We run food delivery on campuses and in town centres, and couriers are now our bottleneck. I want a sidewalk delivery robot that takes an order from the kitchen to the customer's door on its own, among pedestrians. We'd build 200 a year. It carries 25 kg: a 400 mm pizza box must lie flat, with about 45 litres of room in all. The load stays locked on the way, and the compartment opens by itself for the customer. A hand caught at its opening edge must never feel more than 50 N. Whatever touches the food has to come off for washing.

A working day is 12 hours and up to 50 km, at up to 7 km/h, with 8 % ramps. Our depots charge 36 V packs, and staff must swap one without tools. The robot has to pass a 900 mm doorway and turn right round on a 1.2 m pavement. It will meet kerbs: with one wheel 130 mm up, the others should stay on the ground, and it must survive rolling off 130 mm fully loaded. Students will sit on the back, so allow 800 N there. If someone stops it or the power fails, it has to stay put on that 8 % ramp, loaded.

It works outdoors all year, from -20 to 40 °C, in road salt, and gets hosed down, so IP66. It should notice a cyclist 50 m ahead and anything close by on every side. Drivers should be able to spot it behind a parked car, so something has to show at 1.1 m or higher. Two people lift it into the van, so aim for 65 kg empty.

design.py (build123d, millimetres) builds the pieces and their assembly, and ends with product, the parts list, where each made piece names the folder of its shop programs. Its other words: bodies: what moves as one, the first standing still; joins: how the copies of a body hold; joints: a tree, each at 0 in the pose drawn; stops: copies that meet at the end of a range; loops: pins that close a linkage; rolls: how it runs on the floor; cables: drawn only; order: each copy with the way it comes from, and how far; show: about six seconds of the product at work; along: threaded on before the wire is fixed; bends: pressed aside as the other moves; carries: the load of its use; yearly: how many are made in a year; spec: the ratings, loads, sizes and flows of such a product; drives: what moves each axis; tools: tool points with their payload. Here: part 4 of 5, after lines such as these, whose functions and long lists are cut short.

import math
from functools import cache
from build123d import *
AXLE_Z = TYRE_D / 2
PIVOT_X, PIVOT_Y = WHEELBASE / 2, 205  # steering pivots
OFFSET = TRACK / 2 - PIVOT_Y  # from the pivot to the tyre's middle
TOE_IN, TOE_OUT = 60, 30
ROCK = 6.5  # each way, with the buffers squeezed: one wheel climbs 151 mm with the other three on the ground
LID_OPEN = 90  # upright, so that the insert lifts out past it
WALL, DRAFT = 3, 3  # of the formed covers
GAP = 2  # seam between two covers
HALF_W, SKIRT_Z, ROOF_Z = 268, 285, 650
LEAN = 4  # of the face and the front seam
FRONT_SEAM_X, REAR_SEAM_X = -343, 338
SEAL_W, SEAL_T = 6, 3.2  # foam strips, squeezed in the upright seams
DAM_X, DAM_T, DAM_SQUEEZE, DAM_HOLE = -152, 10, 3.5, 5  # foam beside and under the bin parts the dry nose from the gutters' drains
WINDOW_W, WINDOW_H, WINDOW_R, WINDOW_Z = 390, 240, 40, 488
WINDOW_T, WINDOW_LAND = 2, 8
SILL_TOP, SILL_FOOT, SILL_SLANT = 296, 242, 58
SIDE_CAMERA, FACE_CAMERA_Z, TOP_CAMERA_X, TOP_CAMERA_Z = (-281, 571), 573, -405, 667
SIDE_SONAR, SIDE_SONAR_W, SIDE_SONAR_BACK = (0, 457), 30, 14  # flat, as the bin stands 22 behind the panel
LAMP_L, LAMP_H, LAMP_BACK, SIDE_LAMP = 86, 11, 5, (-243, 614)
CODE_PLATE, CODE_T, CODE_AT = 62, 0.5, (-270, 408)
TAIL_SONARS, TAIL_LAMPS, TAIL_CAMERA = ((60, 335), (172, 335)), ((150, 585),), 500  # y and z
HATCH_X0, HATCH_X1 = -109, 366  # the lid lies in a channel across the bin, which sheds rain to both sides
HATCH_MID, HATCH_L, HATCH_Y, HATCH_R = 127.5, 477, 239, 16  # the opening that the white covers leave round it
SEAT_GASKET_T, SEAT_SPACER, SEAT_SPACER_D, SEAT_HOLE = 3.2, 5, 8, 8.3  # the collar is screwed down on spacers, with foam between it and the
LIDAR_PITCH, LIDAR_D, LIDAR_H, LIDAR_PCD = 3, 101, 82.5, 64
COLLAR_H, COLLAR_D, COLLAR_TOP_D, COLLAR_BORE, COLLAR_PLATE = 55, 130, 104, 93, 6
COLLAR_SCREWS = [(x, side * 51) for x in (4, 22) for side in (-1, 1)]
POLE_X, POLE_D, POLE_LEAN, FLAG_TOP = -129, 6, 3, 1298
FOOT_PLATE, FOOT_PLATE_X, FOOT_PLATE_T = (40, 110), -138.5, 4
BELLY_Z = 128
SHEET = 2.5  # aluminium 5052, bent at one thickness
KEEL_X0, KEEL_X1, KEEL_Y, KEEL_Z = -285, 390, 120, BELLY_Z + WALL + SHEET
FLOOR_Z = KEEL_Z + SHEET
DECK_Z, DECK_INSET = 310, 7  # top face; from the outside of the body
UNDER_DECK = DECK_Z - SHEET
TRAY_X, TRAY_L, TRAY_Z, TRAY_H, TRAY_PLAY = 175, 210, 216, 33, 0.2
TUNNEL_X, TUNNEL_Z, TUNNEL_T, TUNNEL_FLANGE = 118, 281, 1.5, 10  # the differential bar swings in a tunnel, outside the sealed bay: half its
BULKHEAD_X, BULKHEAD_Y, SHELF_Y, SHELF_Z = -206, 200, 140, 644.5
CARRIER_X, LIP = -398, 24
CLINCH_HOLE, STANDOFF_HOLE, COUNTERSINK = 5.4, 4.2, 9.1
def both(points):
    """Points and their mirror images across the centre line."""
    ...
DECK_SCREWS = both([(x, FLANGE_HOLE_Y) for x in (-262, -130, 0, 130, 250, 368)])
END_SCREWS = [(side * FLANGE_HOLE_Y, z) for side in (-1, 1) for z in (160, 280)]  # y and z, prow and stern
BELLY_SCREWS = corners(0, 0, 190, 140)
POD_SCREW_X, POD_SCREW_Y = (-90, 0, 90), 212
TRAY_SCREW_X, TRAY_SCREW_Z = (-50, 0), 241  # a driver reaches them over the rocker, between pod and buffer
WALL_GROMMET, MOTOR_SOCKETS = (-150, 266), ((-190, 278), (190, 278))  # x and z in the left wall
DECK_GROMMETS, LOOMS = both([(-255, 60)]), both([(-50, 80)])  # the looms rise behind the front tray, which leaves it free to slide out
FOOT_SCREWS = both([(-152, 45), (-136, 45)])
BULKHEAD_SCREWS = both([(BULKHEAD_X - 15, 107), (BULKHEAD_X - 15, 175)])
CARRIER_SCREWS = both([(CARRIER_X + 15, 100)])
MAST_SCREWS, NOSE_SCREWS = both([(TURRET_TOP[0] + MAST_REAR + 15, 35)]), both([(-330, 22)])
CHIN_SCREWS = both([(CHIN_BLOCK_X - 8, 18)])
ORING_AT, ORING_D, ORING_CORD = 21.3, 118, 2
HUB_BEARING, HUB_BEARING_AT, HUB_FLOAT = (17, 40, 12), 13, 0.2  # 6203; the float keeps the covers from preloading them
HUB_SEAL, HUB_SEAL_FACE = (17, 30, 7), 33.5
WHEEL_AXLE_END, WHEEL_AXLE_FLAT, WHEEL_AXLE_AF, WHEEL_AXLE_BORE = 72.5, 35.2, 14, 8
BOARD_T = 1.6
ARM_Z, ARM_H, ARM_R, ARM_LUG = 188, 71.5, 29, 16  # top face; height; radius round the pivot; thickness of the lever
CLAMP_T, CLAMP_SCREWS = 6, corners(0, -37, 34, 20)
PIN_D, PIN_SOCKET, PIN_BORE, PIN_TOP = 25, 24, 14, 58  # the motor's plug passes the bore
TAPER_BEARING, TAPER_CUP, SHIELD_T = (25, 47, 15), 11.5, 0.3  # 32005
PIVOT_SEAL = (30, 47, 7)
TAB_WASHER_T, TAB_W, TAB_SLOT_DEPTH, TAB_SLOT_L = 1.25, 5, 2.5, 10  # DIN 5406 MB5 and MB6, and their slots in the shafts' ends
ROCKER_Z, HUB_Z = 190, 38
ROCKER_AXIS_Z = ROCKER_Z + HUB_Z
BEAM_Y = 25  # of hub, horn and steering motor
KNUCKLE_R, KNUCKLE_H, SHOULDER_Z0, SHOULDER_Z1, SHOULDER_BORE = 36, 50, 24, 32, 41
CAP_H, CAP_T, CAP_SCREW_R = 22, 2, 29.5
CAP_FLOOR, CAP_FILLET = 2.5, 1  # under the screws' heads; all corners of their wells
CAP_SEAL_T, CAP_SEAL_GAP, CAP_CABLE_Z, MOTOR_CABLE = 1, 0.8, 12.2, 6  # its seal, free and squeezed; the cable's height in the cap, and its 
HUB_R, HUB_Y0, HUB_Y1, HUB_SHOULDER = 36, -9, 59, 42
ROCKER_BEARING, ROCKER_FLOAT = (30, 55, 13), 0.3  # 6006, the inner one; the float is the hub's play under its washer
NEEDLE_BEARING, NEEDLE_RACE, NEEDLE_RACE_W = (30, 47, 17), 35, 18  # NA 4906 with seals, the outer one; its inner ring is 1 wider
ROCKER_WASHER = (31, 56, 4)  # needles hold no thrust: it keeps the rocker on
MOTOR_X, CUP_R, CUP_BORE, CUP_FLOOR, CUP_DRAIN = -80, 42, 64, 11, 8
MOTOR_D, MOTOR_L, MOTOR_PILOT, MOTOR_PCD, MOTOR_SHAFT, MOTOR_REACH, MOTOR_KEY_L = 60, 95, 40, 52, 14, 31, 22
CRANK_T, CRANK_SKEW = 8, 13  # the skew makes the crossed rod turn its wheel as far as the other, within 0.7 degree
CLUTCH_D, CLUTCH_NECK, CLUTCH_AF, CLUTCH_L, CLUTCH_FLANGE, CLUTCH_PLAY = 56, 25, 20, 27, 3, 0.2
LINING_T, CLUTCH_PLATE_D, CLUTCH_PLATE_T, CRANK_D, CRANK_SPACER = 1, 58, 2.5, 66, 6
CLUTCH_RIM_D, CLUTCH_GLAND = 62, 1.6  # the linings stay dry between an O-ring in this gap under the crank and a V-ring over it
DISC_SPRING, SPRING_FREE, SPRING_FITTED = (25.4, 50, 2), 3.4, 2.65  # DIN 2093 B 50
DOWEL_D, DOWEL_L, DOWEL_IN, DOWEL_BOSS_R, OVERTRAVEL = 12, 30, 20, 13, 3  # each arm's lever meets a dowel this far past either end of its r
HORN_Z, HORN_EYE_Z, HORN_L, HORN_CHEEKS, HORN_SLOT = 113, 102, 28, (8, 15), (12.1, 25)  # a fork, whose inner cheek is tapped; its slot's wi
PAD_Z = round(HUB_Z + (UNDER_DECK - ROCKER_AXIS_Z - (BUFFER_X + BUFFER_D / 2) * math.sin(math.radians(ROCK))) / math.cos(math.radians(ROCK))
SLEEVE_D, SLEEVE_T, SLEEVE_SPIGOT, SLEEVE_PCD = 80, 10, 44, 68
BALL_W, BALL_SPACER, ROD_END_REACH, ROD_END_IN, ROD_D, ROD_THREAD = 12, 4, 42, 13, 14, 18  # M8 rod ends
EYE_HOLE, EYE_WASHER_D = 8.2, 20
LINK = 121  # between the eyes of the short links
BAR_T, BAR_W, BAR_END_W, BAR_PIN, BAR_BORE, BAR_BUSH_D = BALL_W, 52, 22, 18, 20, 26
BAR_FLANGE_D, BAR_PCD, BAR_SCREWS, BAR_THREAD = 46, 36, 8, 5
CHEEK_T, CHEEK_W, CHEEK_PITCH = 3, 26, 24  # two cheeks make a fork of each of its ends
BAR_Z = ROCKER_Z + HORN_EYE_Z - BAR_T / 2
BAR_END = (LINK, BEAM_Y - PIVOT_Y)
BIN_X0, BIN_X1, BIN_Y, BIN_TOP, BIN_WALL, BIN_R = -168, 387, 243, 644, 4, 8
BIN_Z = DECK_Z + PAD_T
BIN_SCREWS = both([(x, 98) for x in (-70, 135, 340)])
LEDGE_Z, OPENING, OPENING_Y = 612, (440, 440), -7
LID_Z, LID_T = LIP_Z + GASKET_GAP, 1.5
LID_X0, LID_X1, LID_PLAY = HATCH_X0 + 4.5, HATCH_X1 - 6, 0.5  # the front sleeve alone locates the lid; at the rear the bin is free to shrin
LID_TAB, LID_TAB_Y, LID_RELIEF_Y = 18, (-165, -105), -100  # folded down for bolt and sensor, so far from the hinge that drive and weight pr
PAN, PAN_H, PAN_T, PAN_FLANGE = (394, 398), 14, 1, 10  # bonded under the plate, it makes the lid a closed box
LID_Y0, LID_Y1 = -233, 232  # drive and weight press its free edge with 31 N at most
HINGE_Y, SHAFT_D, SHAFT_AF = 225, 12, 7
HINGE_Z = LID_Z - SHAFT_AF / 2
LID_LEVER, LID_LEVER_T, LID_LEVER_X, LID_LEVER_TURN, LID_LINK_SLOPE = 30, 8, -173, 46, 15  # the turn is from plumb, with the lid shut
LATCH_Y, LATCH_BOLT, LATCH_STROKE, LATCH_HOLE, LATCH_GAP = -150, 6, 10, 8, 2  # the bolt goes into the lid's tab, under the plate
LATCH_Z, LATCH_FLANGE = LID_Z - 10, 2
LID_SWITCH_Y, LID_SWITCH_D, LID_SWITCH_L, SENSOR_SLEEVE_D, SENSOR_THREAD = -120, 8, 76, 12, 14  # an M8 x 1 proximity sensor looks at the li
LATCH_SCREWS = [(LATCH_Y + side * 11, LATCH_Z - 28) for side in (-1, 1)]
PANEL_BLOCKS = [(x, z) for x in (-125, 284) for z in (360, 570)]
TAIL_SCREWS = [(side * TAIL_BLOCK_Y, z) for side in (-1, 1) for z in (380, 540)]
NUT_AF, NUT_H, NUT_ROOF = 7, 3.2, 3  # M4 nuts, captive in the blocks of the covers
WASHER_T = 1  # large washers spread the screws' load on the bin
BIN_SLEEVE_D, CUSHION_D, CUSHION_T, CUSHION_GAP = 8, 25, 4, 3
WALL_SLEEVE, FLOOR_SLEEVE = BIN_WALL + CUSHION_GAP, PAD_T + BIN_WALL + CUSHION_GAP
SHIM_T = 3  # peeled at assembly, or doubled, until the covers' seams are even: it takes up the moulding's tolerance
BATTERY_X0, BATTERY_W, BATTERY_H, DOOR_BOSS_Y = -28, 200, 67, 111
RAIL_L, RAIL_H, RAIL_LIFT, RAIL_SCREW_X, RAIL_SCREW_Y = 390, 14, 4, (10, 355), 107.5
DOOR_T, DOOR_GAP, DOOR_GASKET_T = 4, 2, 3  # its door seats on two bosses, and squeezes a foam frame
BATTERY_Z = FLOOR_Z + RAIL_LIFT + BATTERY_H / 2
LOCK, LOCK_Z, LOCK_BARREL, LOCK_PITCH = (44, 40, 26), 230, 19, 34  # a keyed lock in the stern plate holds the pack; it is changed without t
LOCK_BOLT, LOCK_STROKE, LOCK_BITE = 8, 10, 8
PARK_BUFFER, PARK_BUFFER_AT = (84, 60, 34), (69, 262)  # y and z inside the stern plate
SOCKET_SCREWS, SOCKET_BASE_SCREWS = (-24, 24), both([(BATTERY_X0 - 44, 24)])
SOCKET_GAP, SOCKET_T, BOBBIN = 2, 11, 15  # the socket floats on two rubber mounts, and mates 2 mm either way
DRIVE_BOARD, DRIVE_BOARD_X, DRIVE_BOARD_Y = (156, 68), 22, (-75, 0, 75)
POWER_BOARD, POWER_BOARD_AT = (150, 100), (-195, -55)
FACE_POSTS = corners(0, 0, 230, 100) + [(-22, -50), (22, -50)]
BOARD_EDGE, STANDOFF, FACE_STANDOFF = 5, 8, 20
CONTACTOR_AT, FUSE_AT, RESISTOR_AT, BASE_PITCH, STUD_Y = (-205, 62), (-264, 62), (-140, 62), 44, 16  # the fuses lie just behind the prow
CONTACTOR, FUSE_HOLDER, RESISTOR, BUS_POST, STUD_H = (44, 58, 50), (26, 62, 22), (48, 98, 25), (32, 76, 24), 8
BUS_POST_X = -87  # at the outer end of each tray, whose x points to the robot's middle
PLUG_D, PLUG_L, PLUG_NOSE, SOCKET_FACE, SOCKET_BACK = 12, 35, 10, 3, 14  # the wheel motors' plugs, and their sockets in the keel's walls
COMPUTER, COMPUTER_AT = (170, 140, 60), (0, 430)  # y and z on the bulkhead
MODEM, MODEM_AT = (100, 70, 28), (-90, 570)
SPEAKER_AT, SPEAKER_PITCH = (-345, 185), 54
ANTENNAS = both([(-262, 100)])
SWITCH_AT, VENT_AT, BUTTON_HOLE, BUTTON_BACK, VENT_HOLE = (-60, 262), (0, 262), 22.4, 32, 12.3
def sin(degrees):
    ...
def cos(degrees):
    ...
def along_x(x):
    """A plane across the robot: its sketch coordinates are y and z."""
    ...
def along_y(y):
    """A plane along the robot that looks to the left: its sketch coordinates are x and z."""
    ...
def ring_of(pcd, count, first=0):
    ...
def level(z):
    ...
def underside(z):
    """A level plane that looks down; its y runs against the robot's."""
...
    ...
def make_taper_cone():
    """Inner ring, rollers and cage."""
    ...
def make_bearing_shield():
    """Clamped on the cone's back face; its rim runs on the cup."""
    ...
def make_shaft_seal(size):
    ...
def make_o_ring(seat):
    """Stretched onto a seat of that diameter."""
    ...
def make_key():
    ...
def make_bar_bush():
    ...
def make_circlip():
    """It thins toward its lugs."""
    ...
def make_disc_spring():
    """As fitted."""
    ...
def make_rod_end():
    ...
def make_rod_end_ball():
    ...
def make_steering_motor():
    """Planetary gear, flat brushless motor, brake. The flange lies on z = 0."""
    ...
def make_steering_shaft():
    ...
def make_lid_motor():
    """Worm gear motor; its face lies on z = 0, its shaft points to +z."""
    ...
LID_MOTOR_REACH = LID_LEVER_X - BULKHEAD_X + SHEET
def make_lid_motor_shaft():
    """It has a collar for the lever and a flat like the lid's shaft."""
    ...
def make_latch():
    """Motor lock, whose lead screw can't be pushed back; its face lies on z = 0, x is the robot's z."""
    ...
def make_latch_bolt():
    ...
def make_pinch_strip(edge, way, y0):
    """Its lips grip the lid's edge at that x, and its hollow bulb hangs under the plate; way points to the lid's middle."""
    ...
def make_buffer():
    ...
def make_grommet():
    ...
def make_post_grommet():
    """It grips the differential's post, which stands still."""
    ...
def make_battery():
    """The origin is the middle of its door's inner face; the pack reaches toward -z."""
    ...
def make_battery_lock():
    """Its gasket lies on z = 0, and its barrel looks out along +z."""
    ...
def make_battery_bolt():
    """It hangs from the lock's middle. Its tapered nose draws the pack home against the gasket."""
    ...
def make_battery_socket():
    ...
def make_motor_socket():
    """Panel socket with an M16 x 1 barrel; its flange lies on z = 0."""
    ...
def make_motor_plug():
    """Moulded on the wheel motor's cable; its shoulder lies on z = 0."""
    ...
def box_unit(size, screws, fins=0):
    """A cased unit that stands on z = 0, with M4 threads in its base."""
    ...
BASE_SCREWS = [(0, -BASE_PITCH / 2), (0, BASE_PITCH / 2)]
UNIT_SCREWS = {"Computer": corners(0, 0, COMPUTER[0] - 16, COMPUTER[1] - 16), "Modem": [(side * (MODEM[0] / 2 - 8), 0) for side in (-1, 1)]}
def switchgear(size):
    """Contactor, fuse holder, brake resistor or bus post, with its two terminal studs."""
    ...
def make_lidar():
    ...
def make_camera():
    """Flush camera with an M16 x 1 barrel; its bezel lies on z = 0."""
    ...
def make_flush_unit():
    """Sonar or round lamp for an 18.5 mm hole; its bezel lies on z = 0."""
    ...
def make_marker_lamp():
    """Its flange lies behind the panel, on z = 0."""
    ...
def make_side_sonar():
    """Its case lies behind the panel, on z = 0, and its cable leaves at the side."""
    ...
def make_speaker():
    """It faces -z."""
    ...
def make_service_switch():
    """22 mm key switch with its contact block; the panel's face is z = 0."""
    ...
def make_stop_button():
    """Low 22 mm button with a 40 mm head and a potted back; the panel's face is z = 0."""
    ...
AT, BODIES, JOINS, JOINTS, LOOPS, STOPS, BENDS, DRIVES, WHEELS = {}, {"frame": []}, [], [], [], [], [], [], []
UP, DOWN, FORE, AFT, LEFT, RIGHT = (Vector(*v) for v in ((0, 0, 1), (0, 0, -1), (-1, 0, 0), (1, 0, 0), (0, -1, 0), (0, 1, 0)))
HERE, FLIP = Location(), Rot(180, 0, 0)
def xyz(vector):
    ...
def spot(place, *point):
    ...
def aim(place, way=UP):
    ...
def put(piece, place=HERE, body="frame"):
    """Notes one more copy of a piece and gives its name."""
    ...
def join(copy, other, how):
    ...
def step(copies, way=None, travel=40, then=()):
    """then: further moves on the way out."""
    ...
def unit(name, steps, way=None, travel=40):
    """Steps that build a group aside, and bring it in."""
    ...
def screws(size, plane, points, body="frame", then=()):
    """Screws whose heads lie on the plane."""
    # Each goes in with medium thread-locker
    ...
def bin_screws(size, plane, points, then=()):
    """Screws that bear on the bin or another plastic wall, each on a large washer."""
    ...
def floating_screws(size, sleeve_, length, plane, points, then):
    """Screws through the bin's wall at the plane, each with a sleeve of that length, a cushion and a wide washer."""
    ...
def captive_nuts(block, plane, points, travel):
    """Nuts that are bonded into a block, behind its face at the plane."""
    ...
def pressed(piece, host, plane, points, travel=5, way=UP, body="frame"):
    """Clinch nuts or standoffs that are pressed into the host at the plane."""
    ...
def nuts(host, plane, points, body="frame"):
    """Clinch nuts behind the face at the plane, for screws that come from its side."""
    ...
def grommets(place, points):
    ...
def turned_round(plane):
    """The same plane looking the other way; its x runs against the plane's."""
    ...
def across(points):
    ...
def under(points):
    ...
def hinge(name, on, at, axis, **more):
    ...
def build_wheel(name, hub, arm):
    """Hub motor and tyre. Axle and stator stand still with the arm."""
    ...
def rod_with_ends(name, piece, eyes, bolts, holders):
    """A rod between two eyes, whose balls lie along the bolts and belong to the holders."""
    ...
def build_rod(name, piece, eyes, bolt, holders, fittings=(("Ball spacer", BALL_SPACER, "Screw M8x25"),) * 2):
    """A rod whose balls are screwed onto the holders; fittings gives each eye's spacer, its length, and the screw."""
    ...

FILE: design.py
def build_side(side, turn):
    """One rocker with its two arms, wheels and steering. The right one is the left one turned round."""
    body, crank = f"{side} rocker", f"{side} steering"
    base = turn * Pos(0, -PIVOT_Y, ROCKER_Z)
    rocker, outward = put("Rocker", base, body), aim(turn, LEFT)
    hinge(body, "frame", spot(base, 0, 0, HUB_Z), RIGHT, range=[-ROCK, ROCK], holds_by="load")  # the ground moves it
    steps, wheels, arms = [step(rocker), pressed("Steering stop", rocker, base * Pos(0, 0, DOWEL_IN - DOWEL_L), DOWELS, 25, DOWN, body)], [], []
    for (x, _), end in zip(KNUCKLES, ("front", "rear") if side == "left" else ("rear", "front")):
        arm, knuckle = f"{end} {side} arm", base * Pos(x, 0, 0)
        top = knuckle * Pos(0, 0, -LIFT)
        casting, pin = put("Arm", top, arm), put("King pin", top, arm)
        hinge(arm, body, top.position, UP * math.copysign(1, x))
        arms.append(arm)
        lower, upper = knuckle * Pos(0, 0, SHOULDER_Z0) * FLIP, knuckle * Pos(0, 0, SHOULDER_Z1)
        grub = top * Location(along_x(PIN_D / 2 + 12.02)) * Pos(*SET_SCREW_AT[1])
        steps += [step(join(put("Pivot bearing cup", lower, body), rocker, "press"), DOWN, 30), step(put("Pivot bearing cone", lower, arm), DOWN, 30),
                  step(join(put("Pivot seal", knuckle * Pos(0, 0, 1), body), rocker, "press"), DOWN, 12),
                  *unit(arm, [step(casting), step(join(pin, casting, "press"), UP, 30), step(put("Set screw M6x12", grub, arm), aim(grub), 20)], DOWN, 70)]
        if x < 0:
            reader = knuckle * Pos(0, 0, READER_Z) * Rot(-90, 0, 0)
            steps += [step(join(put("Encoder ring", knuckle * Pos(0, 0, READER_Z - 3), arm), pin, "glue"), UP, 40),
                      *unit(side + " angle sensor", [step(put("Angle sensor", reader * Pos(0, 0, 17.5), body)), step(put("Sensor nut", reader * Pos(0, 0, READER_FACE), body), outward, 25)], -outward, 30)]
        cap = knuckle * Pos(0, 0, KNUCKLE_H + CAP_SEAL_GAP) * Rot(0, 0, -CAP_TURN if x > 0 else 180 + CAP_TURN)
        steps += [step(join(put("Pivot bearing cup", upper, body), rocker, "press"), UP, 30), step(put("Pivot bearing cone", upper, arm), UP, 30),
                  *(step(put(piece, upper * Pos(0, 0, TAPER_BEARING[2] + z), arm), UP, 15) for piece, z in (("Bearing shield", 0), ("Pivot tab washer", SHIELD_T), ("Pivot nut", SHIELD_T + TAB_WASHER_T)))]
        axle, wheel = build_wheel(f"{end} {side} wheel", top * Pos(0, -OFFSET, AXLE_Z - ARM_Z) * Rot(90, 0, 0), arm)
        clamp = top * Pos(0, 0, AXLE_Z - WHEEL_AXLE_AF / 2 - CLAMP_T - ARM_Z)
        wheels += [*unit(f"{end} {side} wheel", wheel, outward, 60), step(join(put("Axle clamp", clamp, arm), axle, "clamp"), DOWN, 10), screws("Cap screw M6x18", clamp * FLIP, under(CLAMP_SCREWS), arm),
                   *(step(put(piece, cap, body), UP, 20) for piece in ("Cap seal", "Knuckle cap")), screws("Screw M4x10", cap * Pos(0, 0, CAP_FLOOR), [(0, -CAP_SCREW_R), (0, CAP_SCREW_R)], body)]
    flange = base * Pos(MOTOR_X, BEAM_Y, CUP_FLOOR)
    motor, tip = [put("Steering motor", flange, body), put("Steering motor shaft", flange, crank)], flange * Pos(0, 0, -MOTOR_REACH)
    hinge(crank, body, flange.position, DOWN, range=[-TOE_OUT, TOE_IN])
    DRIVES.append({"joint": crank, "by": motor, "rated": 30, "peak": 45, "speed": 90, "brake": True})
    clutch, z = [step(put("Clutch hub", tip, crank)), step(put("Clutch O-ring", tip * Pos(0, 0, CLUTCH_FLANGE + LINING_T - CLUTCH_GLAND / 2), crank), UP, CLUTCH_L)], CLUTCH_FLANGE
    for piece, t in (("Clutch lining", LINING_T), ("Crank", CRANK_T), ("Clutch lining", LINING_T), ("Clutch plate", CLUTCH_PLATE_T), ("Disc spring", SPRING_FITTED),
                     ("Pivot tab washer", TAB_WASHER_T), ("Pivot nut", 0)):
        clutch.append(step(put(piece, tip * Pos(0, 0, z), crank), UP, CLUTCH_L))
        z += t
    clutch.append(step(join(put("Clutch V-ring", tip * Pos(0, 0, CLUTCH_FLANGE + LINING_T + CRANK_T), crank), f"Crank-{len(AT['Crank'])}", "glue"), UP, CLUTCH_L))
    steps += [step(motor, UP, 80), screws("Screw M5x16", base * Pos(0, 0, SPOT_FACE) * FLIP, under(MOTOR_SCREWS), body),
              *unit(side + " clutch", clutch, DOWN, 32),
              step(put("Sealing washer", tip * FLIP, crank), DOWN, 5), screws("Screw M5x12", tip * FLIP * Pos(0, 0, 1.2), [(0, 0)], crank)]
    for piece, eyes, arm in zip(("Short rod", "Long rod"), (NEAR_ROD, FAR_ROD), arms):
        name, eyes = arm.replace("arm", "rod"), [Vector(spot(turn, eye)) for eye in eyes]
        spacers, parts, bolts = build_rod(name, piece, eyes, DOWN, (crank, arm), (("Crank spacer", CRANK_SPACER, "Screw M8x25"), ("Arm spacer", BALL_SPACER, "Screw M8x30")))
        steps += [*spacers, *unit(name, parts, DOWN, 20), *bolts]
        hinge(name, crank, eyes[0], UP)
        LOOPS.append({"between": [name, arm], "at": xyz(eyes[1]), "axis": xyz(UP)})
    for x, y in PADS:
        buffer = put("Buffer", base * Pos(x, y, PAD_Z), body)
        steps.append(step(buffer, UP, 20))
        BENDS.append([buffer, "Deck-1"])
        STOPS.append({"joint": body, "at": -ROCK * math.copysign(1, spot(base, x, 0, 0)[0]), "between": [buffer, "Deck-1"]})
    hub = base * Location(HUB_PLANE)
    ball, needle = hub * Pos(0, 0, -HUB_Y1), hub * Pos(0, 0, ROCKER_FLOAT - HUB_Y0 - NEEDLE_RACE_W)
    steps += [step([join(put("Rocker bearing outer ring", ball, body), rocker, "press"), put("Rocker bearing inner ring", ball)], -outward, 20),
              step(put("Bearing spacer", ball * Pos(0, 0, ROCKER_BEARING[2])), outward, 70),
              step([join(put("Needle bearing outer ring", needle * Pos(0, 0, (NEEDLE_RACE_W - NEEDLE_BEARING[2]) / 2), body), rocker, "press"), put("Needle bearing inner ring", needle)], outward, 20)]
    end = hub * Pos(0, 0, ROCKER_FLOAT - HUB_Y0 + ROCKER_WASHER[2]) * Rot(0, 0, -90)
    return [*unit(side + " side", steps + wheels, outward, 100), step(put("Rocker washer", end * Pos(0, 0, -ROCKER_WASHER[2])), outward, 15), step(put("Rocker tab washer", end), outward, 15), step(put("Rocker nut", end * Pos(0, 0, TAB_WASHER_T)), outward, 15)]


POD_OVER = 0.14  # the formed pod comes out this much thicker than drawn, and its screws stand off by it
SIDES = (("left", HERE), ("right", Rot(0, 0, 180)))
LEFT_WALL, RIGHT_WALL = along_y(-KEEL_Y), turned_round(along_y(KEEL_Y))
PROW_FLANGE = turned_round(along_x(KEEL_X0))
TRAYS = {end: Pos(end * TRAY_X, 0, TRAY_Z) * Rot(0, 0, 90 + 90 * end) for end in (-1, 1)}


def build_board(piece, place, posts, then=()):
    return [step(put(piece, place), aim(place), 30, then), screws("Screw M3x6", place * Pos(0, 0, BOARD_T), posts, then=then)]


def build_chassis():
    keel, belly, bracket, stern = put("Keel"), put("Belly plate"), put("Socket bracket"), put("Stern plate")
    bottom = underside(KEEL_Z)
    steps = [step(keel), step(join(put("Bar tunnel"), keel, "weld"), UP, 40), step(put("Post grommet", level(TUNNEL_Z)), UP, 8),
             nuts(keel, level(UNDER_DECK), DECK_SCREWS), nuts(keel, PROW_FLANGE, across(END_SCREWS)), nuts(keel, along_x(KEEL_X1), END_SCREWS),
             nuts(keel, bottom, BELLY_SCREWS), pressed("Standoff M3x8", keel, level(KEEL_Z), board_holes(POWER_BOARD, POWER_BOARD_AT), 12, DOWN)]
    middle = sum(RAIL_SCREW_X) / 2
    steps += [step([put("Battery rail", Pos(middle, side * RAIL_SCREW_Y, FLOOR_Z) * Rot(0, 0, 90 - 90 * side)) for side in (-1, 1)], UP, 10, [AFT * 450]), screws("Screw M4x12", bottom, RAIL_SCREWS)]
    socket = along_x(SOCKET_X)
    floating = [step(put("Battery socket", Location(socket) * Pos(0, BATTERY_Z, BOBBIN))), step([put("Socket mount", Location(socket) * Pos(y, BATTERY_Z)) for y in SOCKET_SCREWS], FORE, 12)]
    steps += [*unit("socket", [step(bracket), nuts(bracket, underside(FLOOR_Z), SOCKET_BASE_SCREWS), *unit("floating socket", floating, AFT, 50),
                               screws("Screw M4x8", turned_round(socket.offset(-SHEET)), [(y, BATTERY_Z) for y in SOCKET_SCREWS])], AFT, 500), screws("Screw M4x8", bottom, SOCKET_BASE_SCREWS)]
    steps += [step([put("Contactor", Pos(*CONTACTOR_AT, FLOOR_Z)), put("Fuse holder", Pos(*FUSE_AT, FLOOR_Z)), put("Brake resistor", Pos(*RESISTOR_AT, FLOOR_Z))], UP, 5, [FORE * 200]),
              screws("Screw M4x8", bottom, under(GEAR_SCREWS)), *build_board("Power board", Pos(*POWER_BOARD_AT, KEEL_Z + STANDOFF), board_holes(POWER_BOARD), [UP * 25, FORE * 200])]
    steps.append(step(put("Cross axle", Pos(0, 0, ROCKER_AXIS_Z) * Rot(90, 0, 0)), LEFT, 400))
    for _, turn in SIDES:
        wall = turn * Location(LEFT_WALL) * Pos(0, ROCKER_AXIS_Z)
        grub = wall * Location(SLEEVE_SET_SCREW.offset(12 - (SLEEVE_D - ROCKER_BEARING[0]) / 2))
        steps += [step(put("Axle sleeve", wall), aim(wall), 130),
                  *(screws("Screw M5x12", wall * Pos(0, 0, -SHEET) * FLIP, [p for p in SLEEVE_SCREWS if p[0] * way > 0], then=[aim(wall) * -20, aim(wall, AFT) * 130 * way, UP * 150]) for way in (-1, 1)),
                  step(put("Set screw M6x12", grub), UP, 28, [aim(wall) * 60])]
    for end in (-1, 1):
        place = TRAYS[end]
        tray = put("Drive tray", place)
        parts = [step(tray), *(nuts(tray, wall.offset(-SHEET - TRAY_PLAY), [(way * end * (TRAY_X - x), TRAY_SCREW_Z) for x in TRAY_SCREW_X]) for wall, way in ((LEFT_WALL, 1), (RIGHT_WALL, -1))),
                 step(put("Bus post", place * Pos(BUS_POST_X, 0, SHEET)), UP, 30), screws("Screw M4x8", place * FLIP, BUS_POST_SCREWS)]
        for y in DRIVE_BOARD_Y:
            parts += [pressed("Standoff M3x8", tray, Plane(place), board_holes(DRIVE_BOARD, (DRIVE_BOARD_X, y)), 12, DOWN),
                      *build_board("Drive board", place * Pos(DRIVE_BOARD_X, y, STANDOFF), board_holes(DRIVE_BOARD))]
        steps += unit("front drives" if end < 0 else "rear drives", parts, AFT * end, 360)  # with prow or stern plate off, a tray slides out
    plugs = []
    for wall in (LEFT_WALL, RIGHT_WALL):
        steps += [screws("Screw M4x8", wall, TRAY_SCREWS), grommets(Location(wall), [WALL_GROMMET])]
        for place in (Location(wall) * Pos(*p) for p in MOTOR_SOCKETS):
            socket = put("Motor socket", place)
            steps += [step(socket, aim(place), 20), step(put("Camera nut", place * Pos(0, 0, -SHEET) * FLIP), -aim(place), 20, [UP * 60])]
            plugs.append(step(join(put("Motor plug", place * Pos(0, 0, SOCKET_FACE)), socket, "press"), aim(place), 15))
    steps += [step(put("Prow"), FORE, 30), screws("Screw M4x8", PROW_FLANGE.offset(WALL), END_SCREWS)]
    barrel = Location(STERN) * Pos(0, LOCK_Z, -SHEET)
    lock = [put("Battery lock", barrel), put("Battery bolt", Pos(KEEL_X1 - LOCK[2] / 2, 0, LOCK_Z), "battery lock")]
    JOINTS.append({"name": "battery lock", "type": "slide", "on": "frame", "moves": "battery lock", "at": spot(barrel, 0, 0, -LOCK[2] / 2), "axis": xyz(UP), "range": [0, LOCK_STROKE], "holds_by": lock})
    parts = [step(stern), step(join(put("Door gasket", Location(STERN) * Pos(0, BATTERY_Z)), stern, "glue"), AFT, 5), step(lock, FORE, 15),
             step(put("Park buffer", Location(STERN) * Pos(*PARK_BUFFER_AT, -SHEET) * FLIP), FORE, 10), screws("Security screw M4x8", STERN, LOCK_SCREWS + PARK_BUFFER_SCREWS)]
    for piece, nut, at in (("Breather", "Vent nut", VENT_AT), ("Service switch", "Switch nut", SWITCH_AT)):
        parts += [step(put(piece, Location(STERN) * Pos(*at)), AFT, 50), step(put(nut, Location(STERN) * Pos(*at, -SHEET) * FLIP), FORE, 45)]
    steps += [*unit("stern", parts, AFT, 60), screws("Security screw M4x8", STERN, END_SCREWS)]
    for side, turn in SIDES:
        steps += build_side(side, turn)
    return steps + plugs, [*unit("belly", [step(belly), nuts(belly, underside(KEEL_Z - SHEET), both([(x, POD_SCREW_Y) for x in POD_SCREW_X]))], DOWN, 150),
                   screws("Screw M4x8", underside(KEEL_Z - SHEET), BELLY_SCREWS)]


def build_deck():
    """The deck with the differential, which holds the body at the mean of the two rockers."""
    deck, top, bar = put("Deck"), level(DECK_Z), Pos(0, 0, BAR_Z) * Rot(0, 0, BAR_TURN)
    hinge("differential", "frame", bar.position, UP)
    lever, after = put("Differential bar", bar, "differential"), []
    beam = [step(lever), *(step(join(put("Bar bush", end, "differential"), lever, "press"), aim(end), 12) for end in (bar * Pos(0, 0, BAR_T), bar * FLIP))]
    for side, turn in SIDES:
        name, rocker, fork = side + " link", side + " rocker", turn * bar
        eyes = [Vector(spot(turn, x, BAR_END[1], BAR_Z + BAR_T / 2)) for x in (0, LINK)]
        beam += [step(put("Bar cheek", fork * Pos(0, 0, -CHEEK_T), "differential"), DOWN, 10), *unit(name, rod_with_ends(name, "Link", eyes, (LEFT, UP), (rocker, "differential")), UP, 30),
                 step(put("Bar cheek", fork * Pos(0, 0, BAR_T), "differential"), UP, 10), screws("Screw M8x30", fork * Pos(0, 0, BAR_T + CHEEK_T), CHEEK_HOLES, "differential"),
                 step([put("Lock nut M8", fork * Pos(*p, -CHEEK_T) * FLIP, "differential") for p in CHEEK_HOLES], DOWN, 15)]
        after.append(screws("Screw M8x35", turn * Pos(0, -PIVOT_Y, ROCKER_Z) * Location(HORN_FACE), [(0, HORN_EYE_Z)], rocker))
        JOINTS.append({"name": name, "type": "ball", "on": rocker, "moves": name, "at": xyz(eyes[0]), "axis": xyz(AFT)})
        LOOPS.append({"between": [name, "differential"], "type": "ball", "at": xyz(eyes[1]), "axis": xyz(UP)})
    parts = [step(deck), nuts(deck, top, BULKHEAD_SCREWS + CARRIER_SCREWS + BIN_SCREWS + SPEAKER_SCREWS),
             step(put("Bar pivot", underside(UNDER_DECK)), DOWN, 10), screws("Screw M5x10", top, ring_of(BAR_PCD, BAR_SCREWS)), *unit("differential", beam, DOWN, 70),
             {"put": [put("Circlip", underside(UNDER_DECK - CIRCLIP_AT))], "in_place": "opened"},
             grommets(Location(top), DECK_GROMMETS), step(join(put("Deck seal"), deck, "glue"), DOWN, 10)]
    pads = [join(put("Bin pad", Pos(*p, DECK_Z)), deck, "glue") for p in BIN_SCREWS[2:4]]
    return [*unit("deck", parts, UP, 60), screws("Screw M4x8", top, DECK_SCREWS), *after, step([*pads, join(put("Bin seal", Pos(DAM_X, 0, DECK_Z)), deck, "glue")], UP, 10),
            step(put("Speaker", Pos(*SPEAKER_AT, DECK_Z)), UP, 10), screws("Screw M4x8", level(DECK_Z + 2), SPEAKER_SCREWS)]


def on_hinge_axis(x, y, z):
    return Location(Plane((x, y, z), x_dir=UP, z_dir=AFT))


def build_nose_frame():
    """Bulkhead and face carrier with the computer, the lid's motor and the mast."""
    bulkhead, carrier, rear, shelf = put("Bulkhead"), put("Face carrier"), along_x(BULKHEAD_X), level(SHELF_Z)
    front = turned_round(rear.offset(-SHEET))
    motor = on_hinge_axis(BULKHEAD_X - SHEET, *LID_MOTOR_AT)
    drive, end = [put("Lid motor", motor), put("Lid motor shaft", motor, "lid crank")], motor * Pos(0, 0, LID_MOTOR_REACH)
    hinge("lid crank", "frame", motor.position, FORE, range=[0, LID_OPEN], after={"latch": LATCH_STROKE})
    DRIVES.append({"joint": "lid crank", "by": drive, "rated": 10, "peak": 10, "speed": 36, "brake": True})  # no brake, but a worm that locks itself
    tip = Vector(-LID_LEVER_T - BALL_SPACER - BALL_W / 2, LID_LEVER * sin(LID_LEVER_TURN), -LID_LEVER * cos(LID_LEVER_TURN))
    eyes = [Vector(LID_LEVER_X, *LID_MOTOR_AT) + tip, Vector(LID_LEVER_X, HINGE_Y, HINGE_Z) + tip]
    spacers, link, bolts = build_rod("lid link", "Link", eyes, FORE, ("lid crank", "lid"))
    hinge("lid link", "lid crank", eyes[0], FORE)
    LOOPS.append({"between": ["lid link", "lid"], "at": xyz(eyes[1]), "axis": xyz(FORE)})
    crank = [step(put("Lid lever", end * Pos(0, 0, -LID_LEVER_T), "lid crank")), spacers[0], *unit("lid link", link, FORE, 20), bolts[0]]
    parts = [step(bulkhead), nuts(bulkhead, shelf, MAST_SCREWS + NOSE_SCREWS), step(drive, FORE, 45), screws("Screw M5x10", rear, LID_MOTOR_SCREWS),
             *unit("lid crank", crank, AFT, 40), step(put("Shaft washer", end, "lid crank"), AFT, 5), screws("Screw M5x10", end * Pos(0, 0, 1.2), [(0, 0)], "lid crank"),
             step([put("Computer", Location(front) * Pos(-COMPUTER_AT[0], COMPUTER_AT[1])), put("Modem", Location(front) * Pos(-MODEM_AT[0], MODEM_AT[1]))], FORE, 20),
             screws("Screw M4x8", rear, COMPUTER_SCREWS + MODEM_SCREWS), step([join(put("Antenna", Pos(*p, SHELF_Z)), bulkhead, "glue") for p in ANTENNAS], UP, 15),
             grommets(Location(rear), [LATCH_WIRE_AT]), grommets(Location(shelf), [SHELF_GROMMET])]
    face = turned_round(along_x(CARRIER_X + SHEET))
    return [*unit("bulkhead", parts, UP, 40), screws("Screw M4x8", level(DECK_Z + SHEET), BULKHEAD_SCREWS, then=[FORE * 60, LEFT * 500]),
            *unit("face carrier", [step(carrier), nuts(carrier, level(SHELF_Z - SHEET), CARRIER_SCREWS), pressed("Standoff M3x20", carrier, face, [(y, WINDOW_Z + z) for y, z in FACE_POSTS], 25, DOWN),
                                   *build_board("Face board", Location(face) * Pos(0, WINDOW_Z, FACE_STANDOFF), FACE_POSTS)], FORE, 40),
            screws("Screw M4x8", level(DECK_Z + SHEET), CARRIER_SCREWS, then=[LEFT * 400]), screws("Screw M4x8", shelf, CARRIER_SCREWS),
            *unit("mast", [step(put("Mast")), grommets(Location(MAST_WALL), [MAST_GROMMET])], UP, 20), screws("Screw M4x8", level(SHELF_Z + SHEET), MAST_SCREWS), {**spacers[1], "from": xyz(AFT)}, *build_cargo(), bolts[1]]


def build_cargo():
    """The bin with the lid's shaft and latch, which goes onto the deck as one module and takes the insert."""
    bin_, shaft = put("Cargo bin"), on_hinge_axis(LID_LEVER_X, HINGE_Y, HINGE_Z)
    hinge("lid", "frame", shaft.position, FORE)
    latch = on_hinge_axis(BIN_X0, LATCH_Y, LATCH_Z)
    bolt = [put("Latch", latch), put("Latch bolt", latch, "latch")]
    JOINTS.append({"name": "latch", "type": "slide", "on": "frame", "moves": "latch", "at": xyz(latch.position), "axis": xyz(FORE), "range": [0, LATCH_STROKE]})
    DRIVES.append({"joint": "latch", "by": bolt, "rated": 30, "peak": 45, "speed": 12, "brake": True})  # no brake, but a lead screw that locks itself
    foot, end, sensor = Pos(POLE_X, 0, BIN_TOP), shaft * Pos(0, 0, -LID_LEVER_T), on_hinge_axis(BIN_X0, LID_SWITCH_Y, LATCH_Z) * FLIP
    sleeves = (("Front sleeve", on_hinge_axis(HATCH_X0, HINGE_Y, HINGE_Z)), ("Rear sleeve", on_hinge_axis(HATCH_X1, HINGE_Y, HINGE_Z) * FLIP),
               ("Latch sleeve", latch * FLIP), ("Sensor sleeve", sensor))
    way_in = DOWN, 45, [AFT * 120, UP * 100]
    parts = [step(bin_), *(step(join(join(put(piece, place), bin_, "press"), bin_, "snap"), aim(place), 70, [UP * 40]) for piece, place in sleeves),
             step(put("Lid switch", on_hinge_axis(LID_X0 - LATCH_GAP, LID_SWITCH_Y, LATCH_Z)), FORE, 80), step(put("Lid switch nut", sensor * Pos(0, 0, LATCH_FLANGE)), FORE, 10),
             step(put("Flag plate"), *way_in), *bin_screws("Screw M4x10", level(BIN_TOP), FOOT_SCREWS), step(put("Flag foot", foot), UP, 30),
             step(put("Lock nut M12", foot * Pos(0, 0, -BIN_WALL - FOOT_PLATE_T) * FLIP), *way_in),
             step(put("Lid shaft", shaft, "lid"), AFT, 580), step(put("Lid lever", end, "lid"), FORE, 10),
             step(put("Shaft washer", end * FLIP, "lid"), FORE, 5), screws("Screw M5x10", end * FLIP * Pos(0, 0, 1.2), [(0, 0)], "lid"),
             step(bolt, FORE, 80), *bin_screws("Screw M4x12", along_x(BIN_X0 + BIN_WALL), LATCH_SCREWS, [AFT * 100, UP * 100])]
    return [*unit("cargo module", parts, AFT, 60), *floating_screws("Screw M4x16", "Floor sleeve", FLOOR_SLEEVE, level(BIN_Z + BIN_WALL), BIN_SCREWS, [FORE * 7.5, UP * 400])]


def build_lid():
    """It is laid on the shaft's flat, with the latch held back."""
    plate, skin, pan = put("Lid plate", HERE, "lid"), Pos(LID_MID, (SKIN_Y0 + SKIN_Y1) / 2, LID_Z + LID_T), Pos(HATCH_MID, OPENING_Y, LID_Z - PAN_H)
    parts = [step(plate), step(join(put("Lid skin", skin, "lid"), plate, "glue"), UP, 10), *(step(join(put(piece, place, "lid"), plate, "glue"), DOWN, 25) for piece, place in (("Lid pan", pan), ("Lid gasket", HERE))),
             *(step(join(put(piece, HERE, "lid"), plate, "glue"), way, 10) for piece, way in (("Front pinch strip", FORE), ("Rear pinch strip", AFT)))]
    lay = {**step("@lid", UP, 50), "aside": {"Latch bolt-1": xyz(FORE * LATCH_STROKE)}}
    return [step(join(put("Cargo insert"), "Cargo bin-1", "rests"), UP, 350), {"group": "lid", "steps": parts}, lay, screws("Security screw M4x8", level(LID_Z + LID_T), HINGE_SCREWS, "lid")]


def build_camera(plane, wall):
    place = Location(plane)
    return [step(put("Camera", place), aim(place), 30), step(put("Camera nut", place * Pos(0, 0, -wall) * FLIP), -aim(place), 28)]


def at(plane, x, z):
    """The plane with its origin moved along and up the robot."""
    return plane.shift_origin(plane.origin + Vector(x, 0, z))


def build_block(piece, cover, foot, height, travel):
    """A block with its nut and its shim, bonded into a cover."""
    block, tip = put(piece, foot), foot.offset(height)
    parts = [step(join(block, cover, "glue")), captive_nuts(block, tip, [(0, 0)], height), step(join(put("Peel shim", tip), block, "glue"), foot.z_dir, 5)]
    return unit(block.lower(), parts, foot.z_dir, travel)

def build_covers():
    nose, block, turret, tail = put("Nose", SQUARE_UP.inverse()), put("Chin block"), put("Turret"), put("Tail")
    boss = put("Camera boss", TOP_CAMERA)
    parts = [step(nose), step(join(put("Face window"), nose, "glue"), -FACE_OUT, 120), *build_camera(FACE_CAMERA, WINDOW_T + 0.06),
             step([join(put("Sonar", plane), nose, "glue") for plane in SONAR_BOSSES], FACE_OUT, 30),
             *unit("chin block", [step(join(block, nose, "glue")), captive_nuts(block, underside(DECK_Z), CHIN_SCREWS, 40)], AFT, 120)]
    steps = [*unit("nose", parts, FORE, 150), screws("Screw M4x10", underside(UNDER_DECK), CHIN_SCREWS, then=[DOWN * 200]),
             *bin_screws("Screw M4x12", level(ROOF_Z), NOSE_SCREWS),
             *unit("turret", [step(turret), *(step(join(put(piece), turret, "glue"), DOWN, 12) for piece in ("Turret seal", "Roof seal")),
                              step(join(boss, turret, "glue"), FORE, 35), step(put("Camera", TOP_CAMERA), FORE, 35)], UP, 80),
             step([put("Collar spacer", Location(MAST_PLANE) * Pos(*p)) for p in COLLAR_SCREWS], LIDAR_PLANE.z_dir, 8),
             step(put("Collar gasket", COLLAR_PLANE.offset(-SEAT_GASKET_T)), LIDAR_PLANE.z_dir, 5),
             *unit("lidar", [step(put("Lidar collar", COLLAR_PLANE)), step(put("Lidar", COLLAR_PLANE.offset(COLLAR_H)), LIDAR_PLANE.z_dir, 20),
                             screws("Screw M5x12", Location(COLLAR_PLANE.offset(COLLAR_H - COLLAR_PLATE)) * FLIP, ring_of(LIDAR_PCD, 3))], UP, 20),
             screws("Screw M5x16", Location(MAST_PLANE.offset(-SHEET)) * FLIP, COLLAR_SCREWS, then=[LIDAR_PLANE.z_dir * -110, LEFT * 400])]
    parts = [step(tail), *build_camera(on_tail(0, TAIL_CAMERA), WALL + 0.06),
             step(put("Stop button", DISH_FLOOR), AFT, 50), step(put("Switch nut", Location(DISH_FLOOR.offset(-WALL)) * FLIP), FORE, 45)]
    for piece, planes in (("Sonar", TAIL_SONAR_AT), ("Tail lamp", TAIL_LAMP_AT)):
        parts += [step(join(put(piece, plane), tail, "glue"), plane.z_dir, 30) for plane in planes]
    for y, z in TAIL_SCREWS:
        parts += build_block("Tail block", tail, Plane((TAIL_BLOCK_X, y, z), x_dir=(0, -y, 0), z_dir=FORE), TAIL_BLOCK_H, 110)
    steps += [*unit("tail", parts, AFT, 120), *floating_screws("Screw M4x20", "Wall sleeve", WALL_SLEEVE, turned_round(along_x(BIN_X1 - BIN_WALL)), TAIL_SCREWS, [FORE * 60, UP * 400])]
    for (side, turn), way in zip(SIDES, (-1, 1)):
        panel = put(side.capitalize() + " panel")
        outside, inside = (Plane((0, way * y, 0), x_dir=AFT, z_dir=RIGHT * way * facing) for y, facing in ((HALF_W, 1), (HALF_W - WALL, -1)))
        sill, strip = put("Sill", turn), put("Sill strip", at(inside, 0, SILL_TOP))
        parts = [step(panel), step(join(strip, panel, "glue"), inside.z_dir, 50), step(join(sill, strip, "glue"), outside.z_dir, 20), *build_camera(at(outside, *SIDE_CAMERA), WALL),
                 step(join(put("Marker lamp", at(outside.offset(-WALL), *SIDE_LAMP)), panel, "glue"), inside.z_dir, 50),
                 step(join(put("Side sonar", at(outside.offset(-WALL), *SIDE_SONAR)), panel, "glue"), inside.z_dir, 50), step(join(put("Code plate", at(outside, *CODE_AT)), panel, "glue"), outside.z_dir, 5)]
        for x, z in PANEL_BLOCKS:
            parts += build_block("Panel block", panel, at(inside, x, z), PANEL_BLOCK_H, 50)
        front = Pos(FRONT_SEAM_X, 0, SKIRT_Z) * Rot(0, LEAN, 0) * Pos((GAP - SEAL_T) / 2, 0, (ROOF_Z - SKIRT_Z) / cos(LEAN) - ROOF_Z)
        for piece, place, out in (("Seam seal", front, FACE_OUT), ("Seam seal", Pos(REAR_SEAM_X + (SEAL_T - GAP) / 2, 0), AFT), ("Side dam", Pos(DAM_X, 0), inside.z_dir)):
            parts.append(step(join(put(piece, place * Rot(0, 0, 90 - 90 * way)), panel, "glue"), out, 40))
        wall = inside.offset(PANEL_BLOCK_H + SHIM_T + BIN_WALL)
        steps += [step(put("Side pod", turn * Location(POD_PLANE)), outside.z_dir, 80), screws("Screw M4x8", turn * Location(underside(BELLY_Z - POD_OVER)), [(x, POD_SCREW_Y) for x in POD_SCREW_X]),
                  *unit(side + " panel", parts, outside.z_dir, 70),
                  *floating_screws("Screw M4x20", "Wall sleeve", WALL_SLEEVE, wall, [(x, z * wall.y_dir.Z) for x, z in PANEL_BLOCKS], [wall.z_dir * 60, AFT * 48, UP * 400])]
    pole, door = put("Flag pole", FLAG_PLANE), Location(STERN) * Pos(0, BATTERY_Z, DOOR_GAP)
    JOINTS.append({"name": "battery", "type": "slide", "on": "frame", "moves": "battery", "at": xyz(door.position), "axis": xyz(AFT), "range": [0, KEEL_X1 - BATTERY_X0],
                   "comes_out": True, "after": {"battery lock": LOCK_STROKE}})
    return [*steps, *build_lid(), *unit("flag", [step(join(pole, "Flag foot-1", "glue")), step(join(put("Flag", FLAG_PLANE.offset(POLE_L)), pole, "glue"), FLAG_PLANE.z_dir, 200)], FLAG_PLANE.z_dir, 30),
            {**step(put("Battery", door, "battery"), AFT, 450), "aside": {"Battery bolt-1": xyz(UP * LOCK_STROKE)}}]


CHASSIS, BELLY = build_chassis()
ORDER = CHASSIS + build_deck() + BELLY + build_nose_frame() + build_covers()

if __name__ == "__main__":
    nose = make_nose()
    face_window = make_face_window()
    tail = make_tail()
    left_panel = make_left_panel()
    right_panel = make_right_panel()
    sill = make_sill()
    sill_strip = make_sill_strip()
    seam_seal = make_seam_seal()
    side_dam = make_side_dam()
    bin_seal = make_bin_seal()
    deck_seal = make_deck_seal()
    code_plate = make_code_plate()
    turret = make_turret()
    camera_boss = make_camera_boss()
    roof_seal = make_roof_seal()
    turret_seal = make_turret_seal()
    collar_gasket = make_collar_gasket()
    lidar_collar = make_lidar_collar()
    flag_foot = make_flag_foot()
    flag_plate = make_flag_plate()
    flag = make_flag()
    side_pod = make_side_pod()
    prow = make_prow()
    keel = make_keel()
    bar_tunnel = make_bar_tunnel()
    deck = make_deck()
    belly_plate = make_belly_plate()
    stern_plate = make_stern_plate()
    door_gasket = make_door_gasket()
    drive_tray = make_drive_tray()
    battery_rail = make_battery_rail()
    socket_bracket = make_socket_bracket()
    bulkhead = make_bulkhead()
    face_carrier = make_face_carrier()
    mast = make_mast()
    chin_block = make_chin_block()
    panel_block = make_panel_block()
    tail_block = make_tail_block()
    cargo_bin = make_cargo_bin()
    cargo_insert = make_cargo_insert()
    front_sleeve = make_front_sleeve()
    rear_sleeve = make_rear_sleeve()
    latch_sleeve = make_latch_sleeve()
    sensor_sleeve = make_sensor_sleeve()
    bin_pad = make_bin_pad()
    lid_gasket = make_lid_gasket()
    lid_plate = make_lid_plate()
    lid_pan = make_lid_pan()
    lid_skin = make_lid_skin()
    lid_shaft = make_lid_shaft()
    lid_lever = make_lid_lever()
    tyre = make_tyre()
    rim = make_rim()
    inner_cover = make_inner_cover()
    outer_cover = make_outer_cover()
    wheel_disc = make_wheel_disc()
    wheel_axle = make_wheel_axle()
    stator_carrier = make_stator_carrier()
    hall_board = make_hall_board()
    arm = make_arm()
    axle_clamp = make_axle_clamp()
    king_pin = make_king_pin()
    knuckle_cap = make_knuckle_cap()
    cap_seal = make_cap_seal()
    rocker = make_rocker()
    cross_axle = make_cross_axle()
    axle_sleeve = make_axle_sleeve()
    bearing_spacer = make_bearing_spacer()
    crank = make_crank()
    clutch_hub = make_clutch_hub()
    clutch_plate = make_clutch_plate()
    short_rod = make_short_rod()
    long_rod = make_long_rod()
    link = make_link()
    differential_bar = make_differential_bar()
    bar_cheek = make_bar_cheek()
    bar_pivot = make_bar_pivot()
    drive_board = make_drive_board()
    power_board = make_power_board()
    face_board = make_face_board()
    screw_m3x6 = make_screw("button", 3, 6)
    screw_m4x8 = make_screw("button", 4, 8)
    screw_m4x10 = make_screw("button", 4, 10)
    screw_m4x12 = make_screw("button", 4, 12)
    screw_m4x16 = make_screw("button", 4, 16)
    screw_m4x20 = make_screw("button", 4, 20)
    screw_m5x10 = make_screw("button", 5, 10)
    screw_m5x12 = make_screw("button", 5, 12)
    screw_m5x16 = make_screw("button", 5, 16)
    screw_m8x25 = make_screw("button", 8, 25)
    screw_m8x30 = make_screw("button", 8, 30)
    screw_m8x35 = make_screw("button", 8, 35)
    security_screw_m4x8 = make_screw("button", 4, 8)
    cap_screw_m6x18 = make_screw("cap", 6, 18)
    countersunk_screw_m4x12 = make_screw("countersunk", 4, 12)
    set_screw_m6x12 = make_screw("set", 6, 12)
    clinch_nut = make_clinch_nut()
    standoff_m3x8 = tube(3, STANDOFF_HOLE, 0, STANDOFF)
    standoff_m3x20 = tube(3, STANDOFF_HOLE, 0, FACE_STANDOFF)
    nut_m4 = make_nut(4, NUT_AF, NUT_H)
    lock_nut_m8 = make_lock_nut(8, 13, 6.8, 9.2)
    lock_nut_m12 = make_lock_nut(12, 18, 10.8, 14.4)
    jam_nut = make_nut(8, 13, 4)
    sensor_nut = make_nut(6, 10, 3)
    camera_nut = make_nut(16, 19, 2.5)
    switch_nut = make_nut(22, 26, 4)
    pivot_nut = make_slotted_nut(25, 38)
    rocker_nut = make_slotted_nut(30, 45)
    pivot_tab_washer = make_tab_washer(25, 32, 42)
    rocker_tab_washer = make_tab_washer(30, 38, 49)
    bin_washer = tube(4.3, 12, 0, WASHER_T)
    wide_washer = tube(4.3, CUSHION_D, 0, WASHER_T)
    bin_cushion = tube(BIN_SLEEVE_D, CUSHION_D, 0, CUSHION_T)
    floor_sleeve = tube(4.3, BIN_SLEEVE_D, 0, FLOOR_SLEEVE)
    wall_sleeve = tube(4.3, BIN_SLEEVE_D, 0, WALL_SLEEVE)
    peel_shim = tube(4.3, CUSHION_D, 0, SHIM_T)
    shaft_washer = tube(5.3, 15, 0, 1.2)
    sealing_washer = tube(5.3, 22, 0, 1.2)
    ball_spacer = tube(EYE_HOLE, 11, 0, BALL_SPACER)
    crank_spacer = tube(EYE_HOLE, EYE_WASHER_D, 0, CRANK_SPACER)
    arm_spacer = tube(EYE_HOLE, EYE_WASHER_D, 0, BALL_SPACER)
    collar_spacer = tube(5.3, SEAT_SPACER_D, 0, SEAT_SPACER)
    key = make_key()
    steering_stop = round_part((0, 0), (DOWEL_D / 2, 0, 0.8), (DOWEL_D / 2, DOWEL_L, 0.8), (0, DOWEL_L))
    clutch_lining = tube(CLUTCH_NECK + CLUTCH_PLAY, CLUTCH_D, 0, LINING_T)
    disc_spring = make_disc_spring()
    circlip = make_circlip()
    hub_bearing_inner_ring = make_ball_bearing_ring(HUB_BEARING, True)
    hub_bearing_outer_ring = make_ball_bearing_ring(HUB_BEARING, False)
    rocker_bearing_inner_ring = make_ball_bearing_ring(ROCKER_BEARING, True)
    rocker_bearing_outer_ring = make_ball_bearing_ring(ROCKER_BEARING, False)
    needle_bearing_inner_ring = tube(NEEDLE_BEARING[0], NEEDLE_RACE, 0, NEEDLE_RACE_W)
    needle_bearing_outer_ring = tube(NEEDLE_RACE + 0.5, NEEDLE_BEARING[1], 0, NEEDLE_BEARING[2])
    rocker_washer = tube(ROCKER_WASHER[0], ROCKER_WASHER[1], 0, ROCKER_WASHER[2])
    pivot_bearing_cup = make_taper_cup()
    pivot_bearing_cone = make_taper_cone()
    bearing_shield = make_bearing_shield()
    hub_seal = make_shaft_seal(HUB_SEAL)
    pivot_seal = make_shaft_seal(PIVOT_SEAL)
    o_ring = make_o_ring(ORING_D + 0.8)
    clutch_o_ring = make_o_ring(CLUTCH_D)
    clutch_v_ring = make_v_ring()
    bar_bush = make_bar_bush()
    rod_end = make_rod_end()
    rod_end_ball = make_rod_end_ball()
    buffer = make_buffer()
    grommet = make_grommet()
    post_grommet = make_post_grommet()
    wire_grommet = tube(6, WIRE_HOLE, 0, 7)
    breather = round_part((0, -8), (6, -8, 0.5), (6, 0), (8.5, 0), (8.5, 5, 1.5), (0, 5))
    vent_nut = make_nut(12, 17, 5)
    stator = make_stator()
    magnet_ring = make_magnet_ring()
    hall_latch = make_hall_latch()
    motor_plug = make_motor_plug()
    motor_socket = make_motor_socket()
    steering_motor = make_steering_motor()
    steering_motor_shaft = make_steering_shaft()
    encoder_ring = tube(PIN_D + 0.05, 34, 0, 6)
    angle_sensor = round_part((0, 0), (3, 0), (3, 26), (4.5, 26), (4.5, 34, 1), (0, 34))
    lid_motor = make_lid_motor()
    lid_motor_shaft = make_lid_motor_shaft()
    latch = make_latch()
    latch_bolt = make_latch_bolt()
    lid_switch = round_part((0, -LID_SWITCH_L), (LID_SWITCH_D / 2, -LID_SWITCH_L), (LID_SWITCH_D / 2, 0, 0.5), (0, 0))
    lid_switch_nut = make_nut(LID_SWITCH_D, 13, 3)
    front_pinch_strip = make_pinch_strip(LID_X0, 1, LID_RELIEF_Y)
    rear_pinch_strip = make_pinch_strip(LID_X1, -1, LID_Y0 + 15)
    battery = make_battery()
    battery_lock = make_battery_lock()
    battery_bolt = make_battery_bolt()
    battery_socket = make_battery_socket()
    socket_mount = round_part((0, 6.5), (2, 6.5), (2, 0), (BOBBIN / 2, 0), (BOBBIN / 2, BOBBIN), (2, BOBBIN), (2, BOBBIN + 10, 0.5), (0, BOBBIN + 10))
    contactor = switchgear(CONTACTOR)
    fuse_holder = switchgear(FUSE_HOLDER)
    brake_resistor = switchgear(RESISTOR)
    bus_post = switchgear(BUS_POST)
    park_buffer = box_unit(PARK_BUFFER, BASE_SCREWS)
    stop_button = make_stop_button()
    service_switch = make_service_switch()
    computer = box_unit(COMPUTER, UNIT_SCREWS["Computer"], 13)
    modem = box_unit(MODEM, UNIT_SCREWS["Modem"])
    antenna = round_part((0, -8), (4, -8), (4, 0), (24, 0), (24, 14, 4), (0, 14))
    lidar = make_lidar()
    camera = make_camera()
    sonar = make_flush_unit()
    side_sonar = make_side_sonar()
    tail_lamp = make_flush_unit()
    marker_lamp = make_marker_lamp()
    speaker = make_speaker()
    flag_pole = round_part((0, -POLE_IN), (POLE_D / 2, -POLE_IN, 0.5), (POLE_D / 2, POLE_L, 0.5), (0, POLE_L))
    assembly = Compound(children=[
        *[place * nose for place in AT["Nose"]],  # Nose
        *[place * face_window for place in AT["Face window"]],  # Face window
        *[place * tail for place in AT["Tail"]],  # Tail
        *[place * left_panel for place in AT["Left panel"]],  # Left panel
        *[place * right_panel for place in AT["Right panel"]],  # Right panel
        *[place * sill for place in AT["Sill"]],  # Sill
        *[place * sill_strip for place in AT["Sill strip"]],  # Sill strip
        *[place * seam_seal for place in AT["Seam seal"]],  # Seam seal
        *[place * side_dam for place in AT["Side dam"]],  # Side dam
        *[place * bin_seal for place in AT["Bin seal"]],  # Bin seal
        *[place * deck_seal for place in AT["Deck seal"]],  # Deck seal
        *[place * code_plate for place in AT["Code plate"]],  # Code plate
        *[place * turret for place in AT["Turret"]],  # Turret
        *[place * camera_boss for place in AT["Camera boss"]],  # Camera boss
        *[place * roof_seal for place in AT["Roof seal"]],  # Roof seal
        *[place * turret_seal for place in AT["Turret seal"]],  # Turret seal
        *[place * collar_gasket for place in AT["Collar gasket"]],  # Collar gasket
        *[place * lidar_collar for place in AT["Lidar collar"]],  # Lidar collar
        *[place * flag_foot for place in AT["Flag foot"]],  # Flag foot
        *[place * flag_plate for place in AT["Flag plate"]],  # Flag plate
        *[place * flag for place in AT["Flag"]],  # Flag
        *[place * side_pod for place in AT["Side pod"]],  # Side pod
        *[place * prow for place in AT["Prow"]],  # Prow
        *[place * keel for place in AT["Keel"]],  # Keel
        *[place * bar_tunnel for place in AT["Bar tunnel"]],  # Bar tunnel
        *[place * deck for place in AT["Deck"]],  # Deck
        *[place * belly_plate for place in AT["Belly plate"]],  # Belly plate
        *[place * stern_plate for place in AT["Stern plate"]],  # Stern plate
        *[place * door_gasket for place in AT["Door gasket"]],  # Door gasket
        *[place * drive_tray for place in AT["Drive tray"]],  # Drive tray
        *[place * battery_rail for place in AT["Battery rail"]],  # Battery rail
        *[place * socket_bracket for place in AT["Socket bracket"]],  # Socket bracket
        *[place * bulkhead for place in AT["Bulkhead"]],  # Bulkhead
        *[place * face_carrier for place in AT["Face carrier"]],  # Face carrier
        *[place * mast for place in AT["Mast"]],  # Mast
        *[place * chin_block for place in AT["Chin block"]],  # Chin block
        *[place * panel_block for place in AT["Panel block"]],  # Panel block
        *[place * tail_block for place in AT["Tail block"]],  # Tail block
        *[place * cargo_bin for place in AT["Cargo bin"]],  # Cargo bin
        *[place * cargo_insert for place in AT["Cargo insert"]],  # Cargo insert
        *[place * front_sleeve for place in AT["Front sleeve"]],  # Front sleeve
        *[place * rear_sleeve for place in AT["Rear sleeve"]],  # Rear sleeve
        *[place * latch_sleeve for place in AT["Latch sleeve"]],  # Latch sleeve
        *[place * sensor_sleeve for place in AT["Sensor sleeve"]],  # Sensor sleeve
        *[place * bin_pad for place in AT["Bin pad"]],  # Bin pad
        *[place * lid_gasket for place in AT["Lid gasket"]],  # Lid gasket
        *[place * lid_plate for place in AT["Lid plate"]],  # Lid plate
        *[place * lid_pan for place in AT["Lid pan"]],  # Lid pan
        *[place * lid_skin for place in AT["Lid skin"]],  # Lid skin
        *[place * lid_shaft for place in AT["Lid shaft"]],  # Lid shaft
        *[place * lid_lever for place in AT["Lid lever"]],  # Lid lever
        *[place * tyre for place in AT["Tyre"]],  # Tyre
        *[place * rim for place in AT["Rim"]],  # Rim
        *[place * inner_cover for place in AT["Inner cover"]],  # Inner cover
        *[place * outer_cover for place in AT["Outer cover"]],  # Outer cover
        *[place * wheel_disc for place in AT["Wheel disc"]],  # Wheel disc
        *[place * wheel_axle for place in AT["Wheel axle"]],  # Wheel axle
        *[place * stator_carrier for place in AT["Stator carrier"]],  # Stator carrier
        *[place * hall_board for place in AT["Hall board"]],  # Hall board
        *[place * arm for place in AT["Arm"]],  # Arm
        *[place * axle_clamp for place in AT["Axle clamp"]],  # Axle clamp
        *[place * king_pin for place in AT["King pin"]],  # King pin
        *[place * knuckle_cap for place in AT["Knuckle cap"]],  # Knuckle cap
        *[place * cap_seal for place in AT["Cap seal"]],  # Cap seal
        *[place * rocker for place in AT["Rocker"]],  # Rocker
        *[place * cross_axle for place in AT["Cross axle"]],  # Cross axle
        *[place * axle_sleeve for place in AT["Axle sleeve"]],  # Axle sleeve
        *[place * bearing_spacer for place in AT["Bearing spacer"]],  # Bearing spacer
        *[place * crank for place in AT["Crank"]],  # Crank
        *[place * clutch_hub for place in AT["Clutch hub"]],  # Clutch hub
        *[place * clutch_plate for place in AT["Clutch plate"]],  # Clutch plate
        *[place * short_rod for place in AT["Short rod"]],  # Short rod
        *[place * long_rod for place in AT["Long rod"]],  # Long rod
        *[place * link for place in AT["Link"]],  # Link
        *[place * differential_bar for place in AT["Differential bar"]],  # Differential bar
        *[place * bar_cheek for place in AT["Bar cheek"]],  # Bar cheek
        *[place * bar_pivot for place in AT["Bar pivot"]],  # Bar pivot
        *[place * drive_board for place in AT["Drive board"]],  # Drive board
        *[place * power_board for place in AT["Power board"]],  # Power board
        *[place * face_board for place in AT["Face board"]],  # Face board
        *[place * screw_m3x6 for place in AT["Screw M3x6"]],  # Screw M3x6
        *[place * screw_m4x8 for place in AT["Screw M4x8"]],  # Screw M4x8
        *[place * screw_m4x10 for place in AT["Screw M4x10"]],  # Screw M4x10
        *[place * screw_m4x12 for place in AT["Screw M4x12"]],  # Screw M4x12
        *[place * screw_m4x16 for place in AT["Screw M4x16"]],  # Screw M4x16
        *[place * screw_m4x20 for place in AT["Screw M4x20"]],  # Screw M4x20
        *[place * screw_m5x10 for place in AT["Screw M5x10"]],  # Screw M5x10
        *[place * screw_m5x12 for place in AT["Screw M5x12"]],  # Screw M5x12
        *[place * screw_m5x16 for place in AT["Screw M5x16"]],  # Screw M5x16
        *[place * screw_m8x25 for place in AT["Screw M8x25"]],  # Screw M8x25
        *[place * screw_m8x30 for place in AT["Screw M8x30"]],  # Screw M8x30
        *[place * screw_m8x35 for place in AT["Screw M8x35"]],  # Screw M8x35
        *[place * security_screw_m4x8 for place in AT["Security screw M4x8"]],  # Security screw M4x8
        *[place * cap_screw_m6x18 for place in AT["Cap screw M6x18"]],  # Cap screw M6x18
        *[place * countersunk_screw_m4x12 for place in AT["Countersunk screw M4x12"]],  # Countersunk screw M4x12
        *[place * set_screw_m6x12 for place in AT["Set screw M6x12"]],  # Set screw M6x12
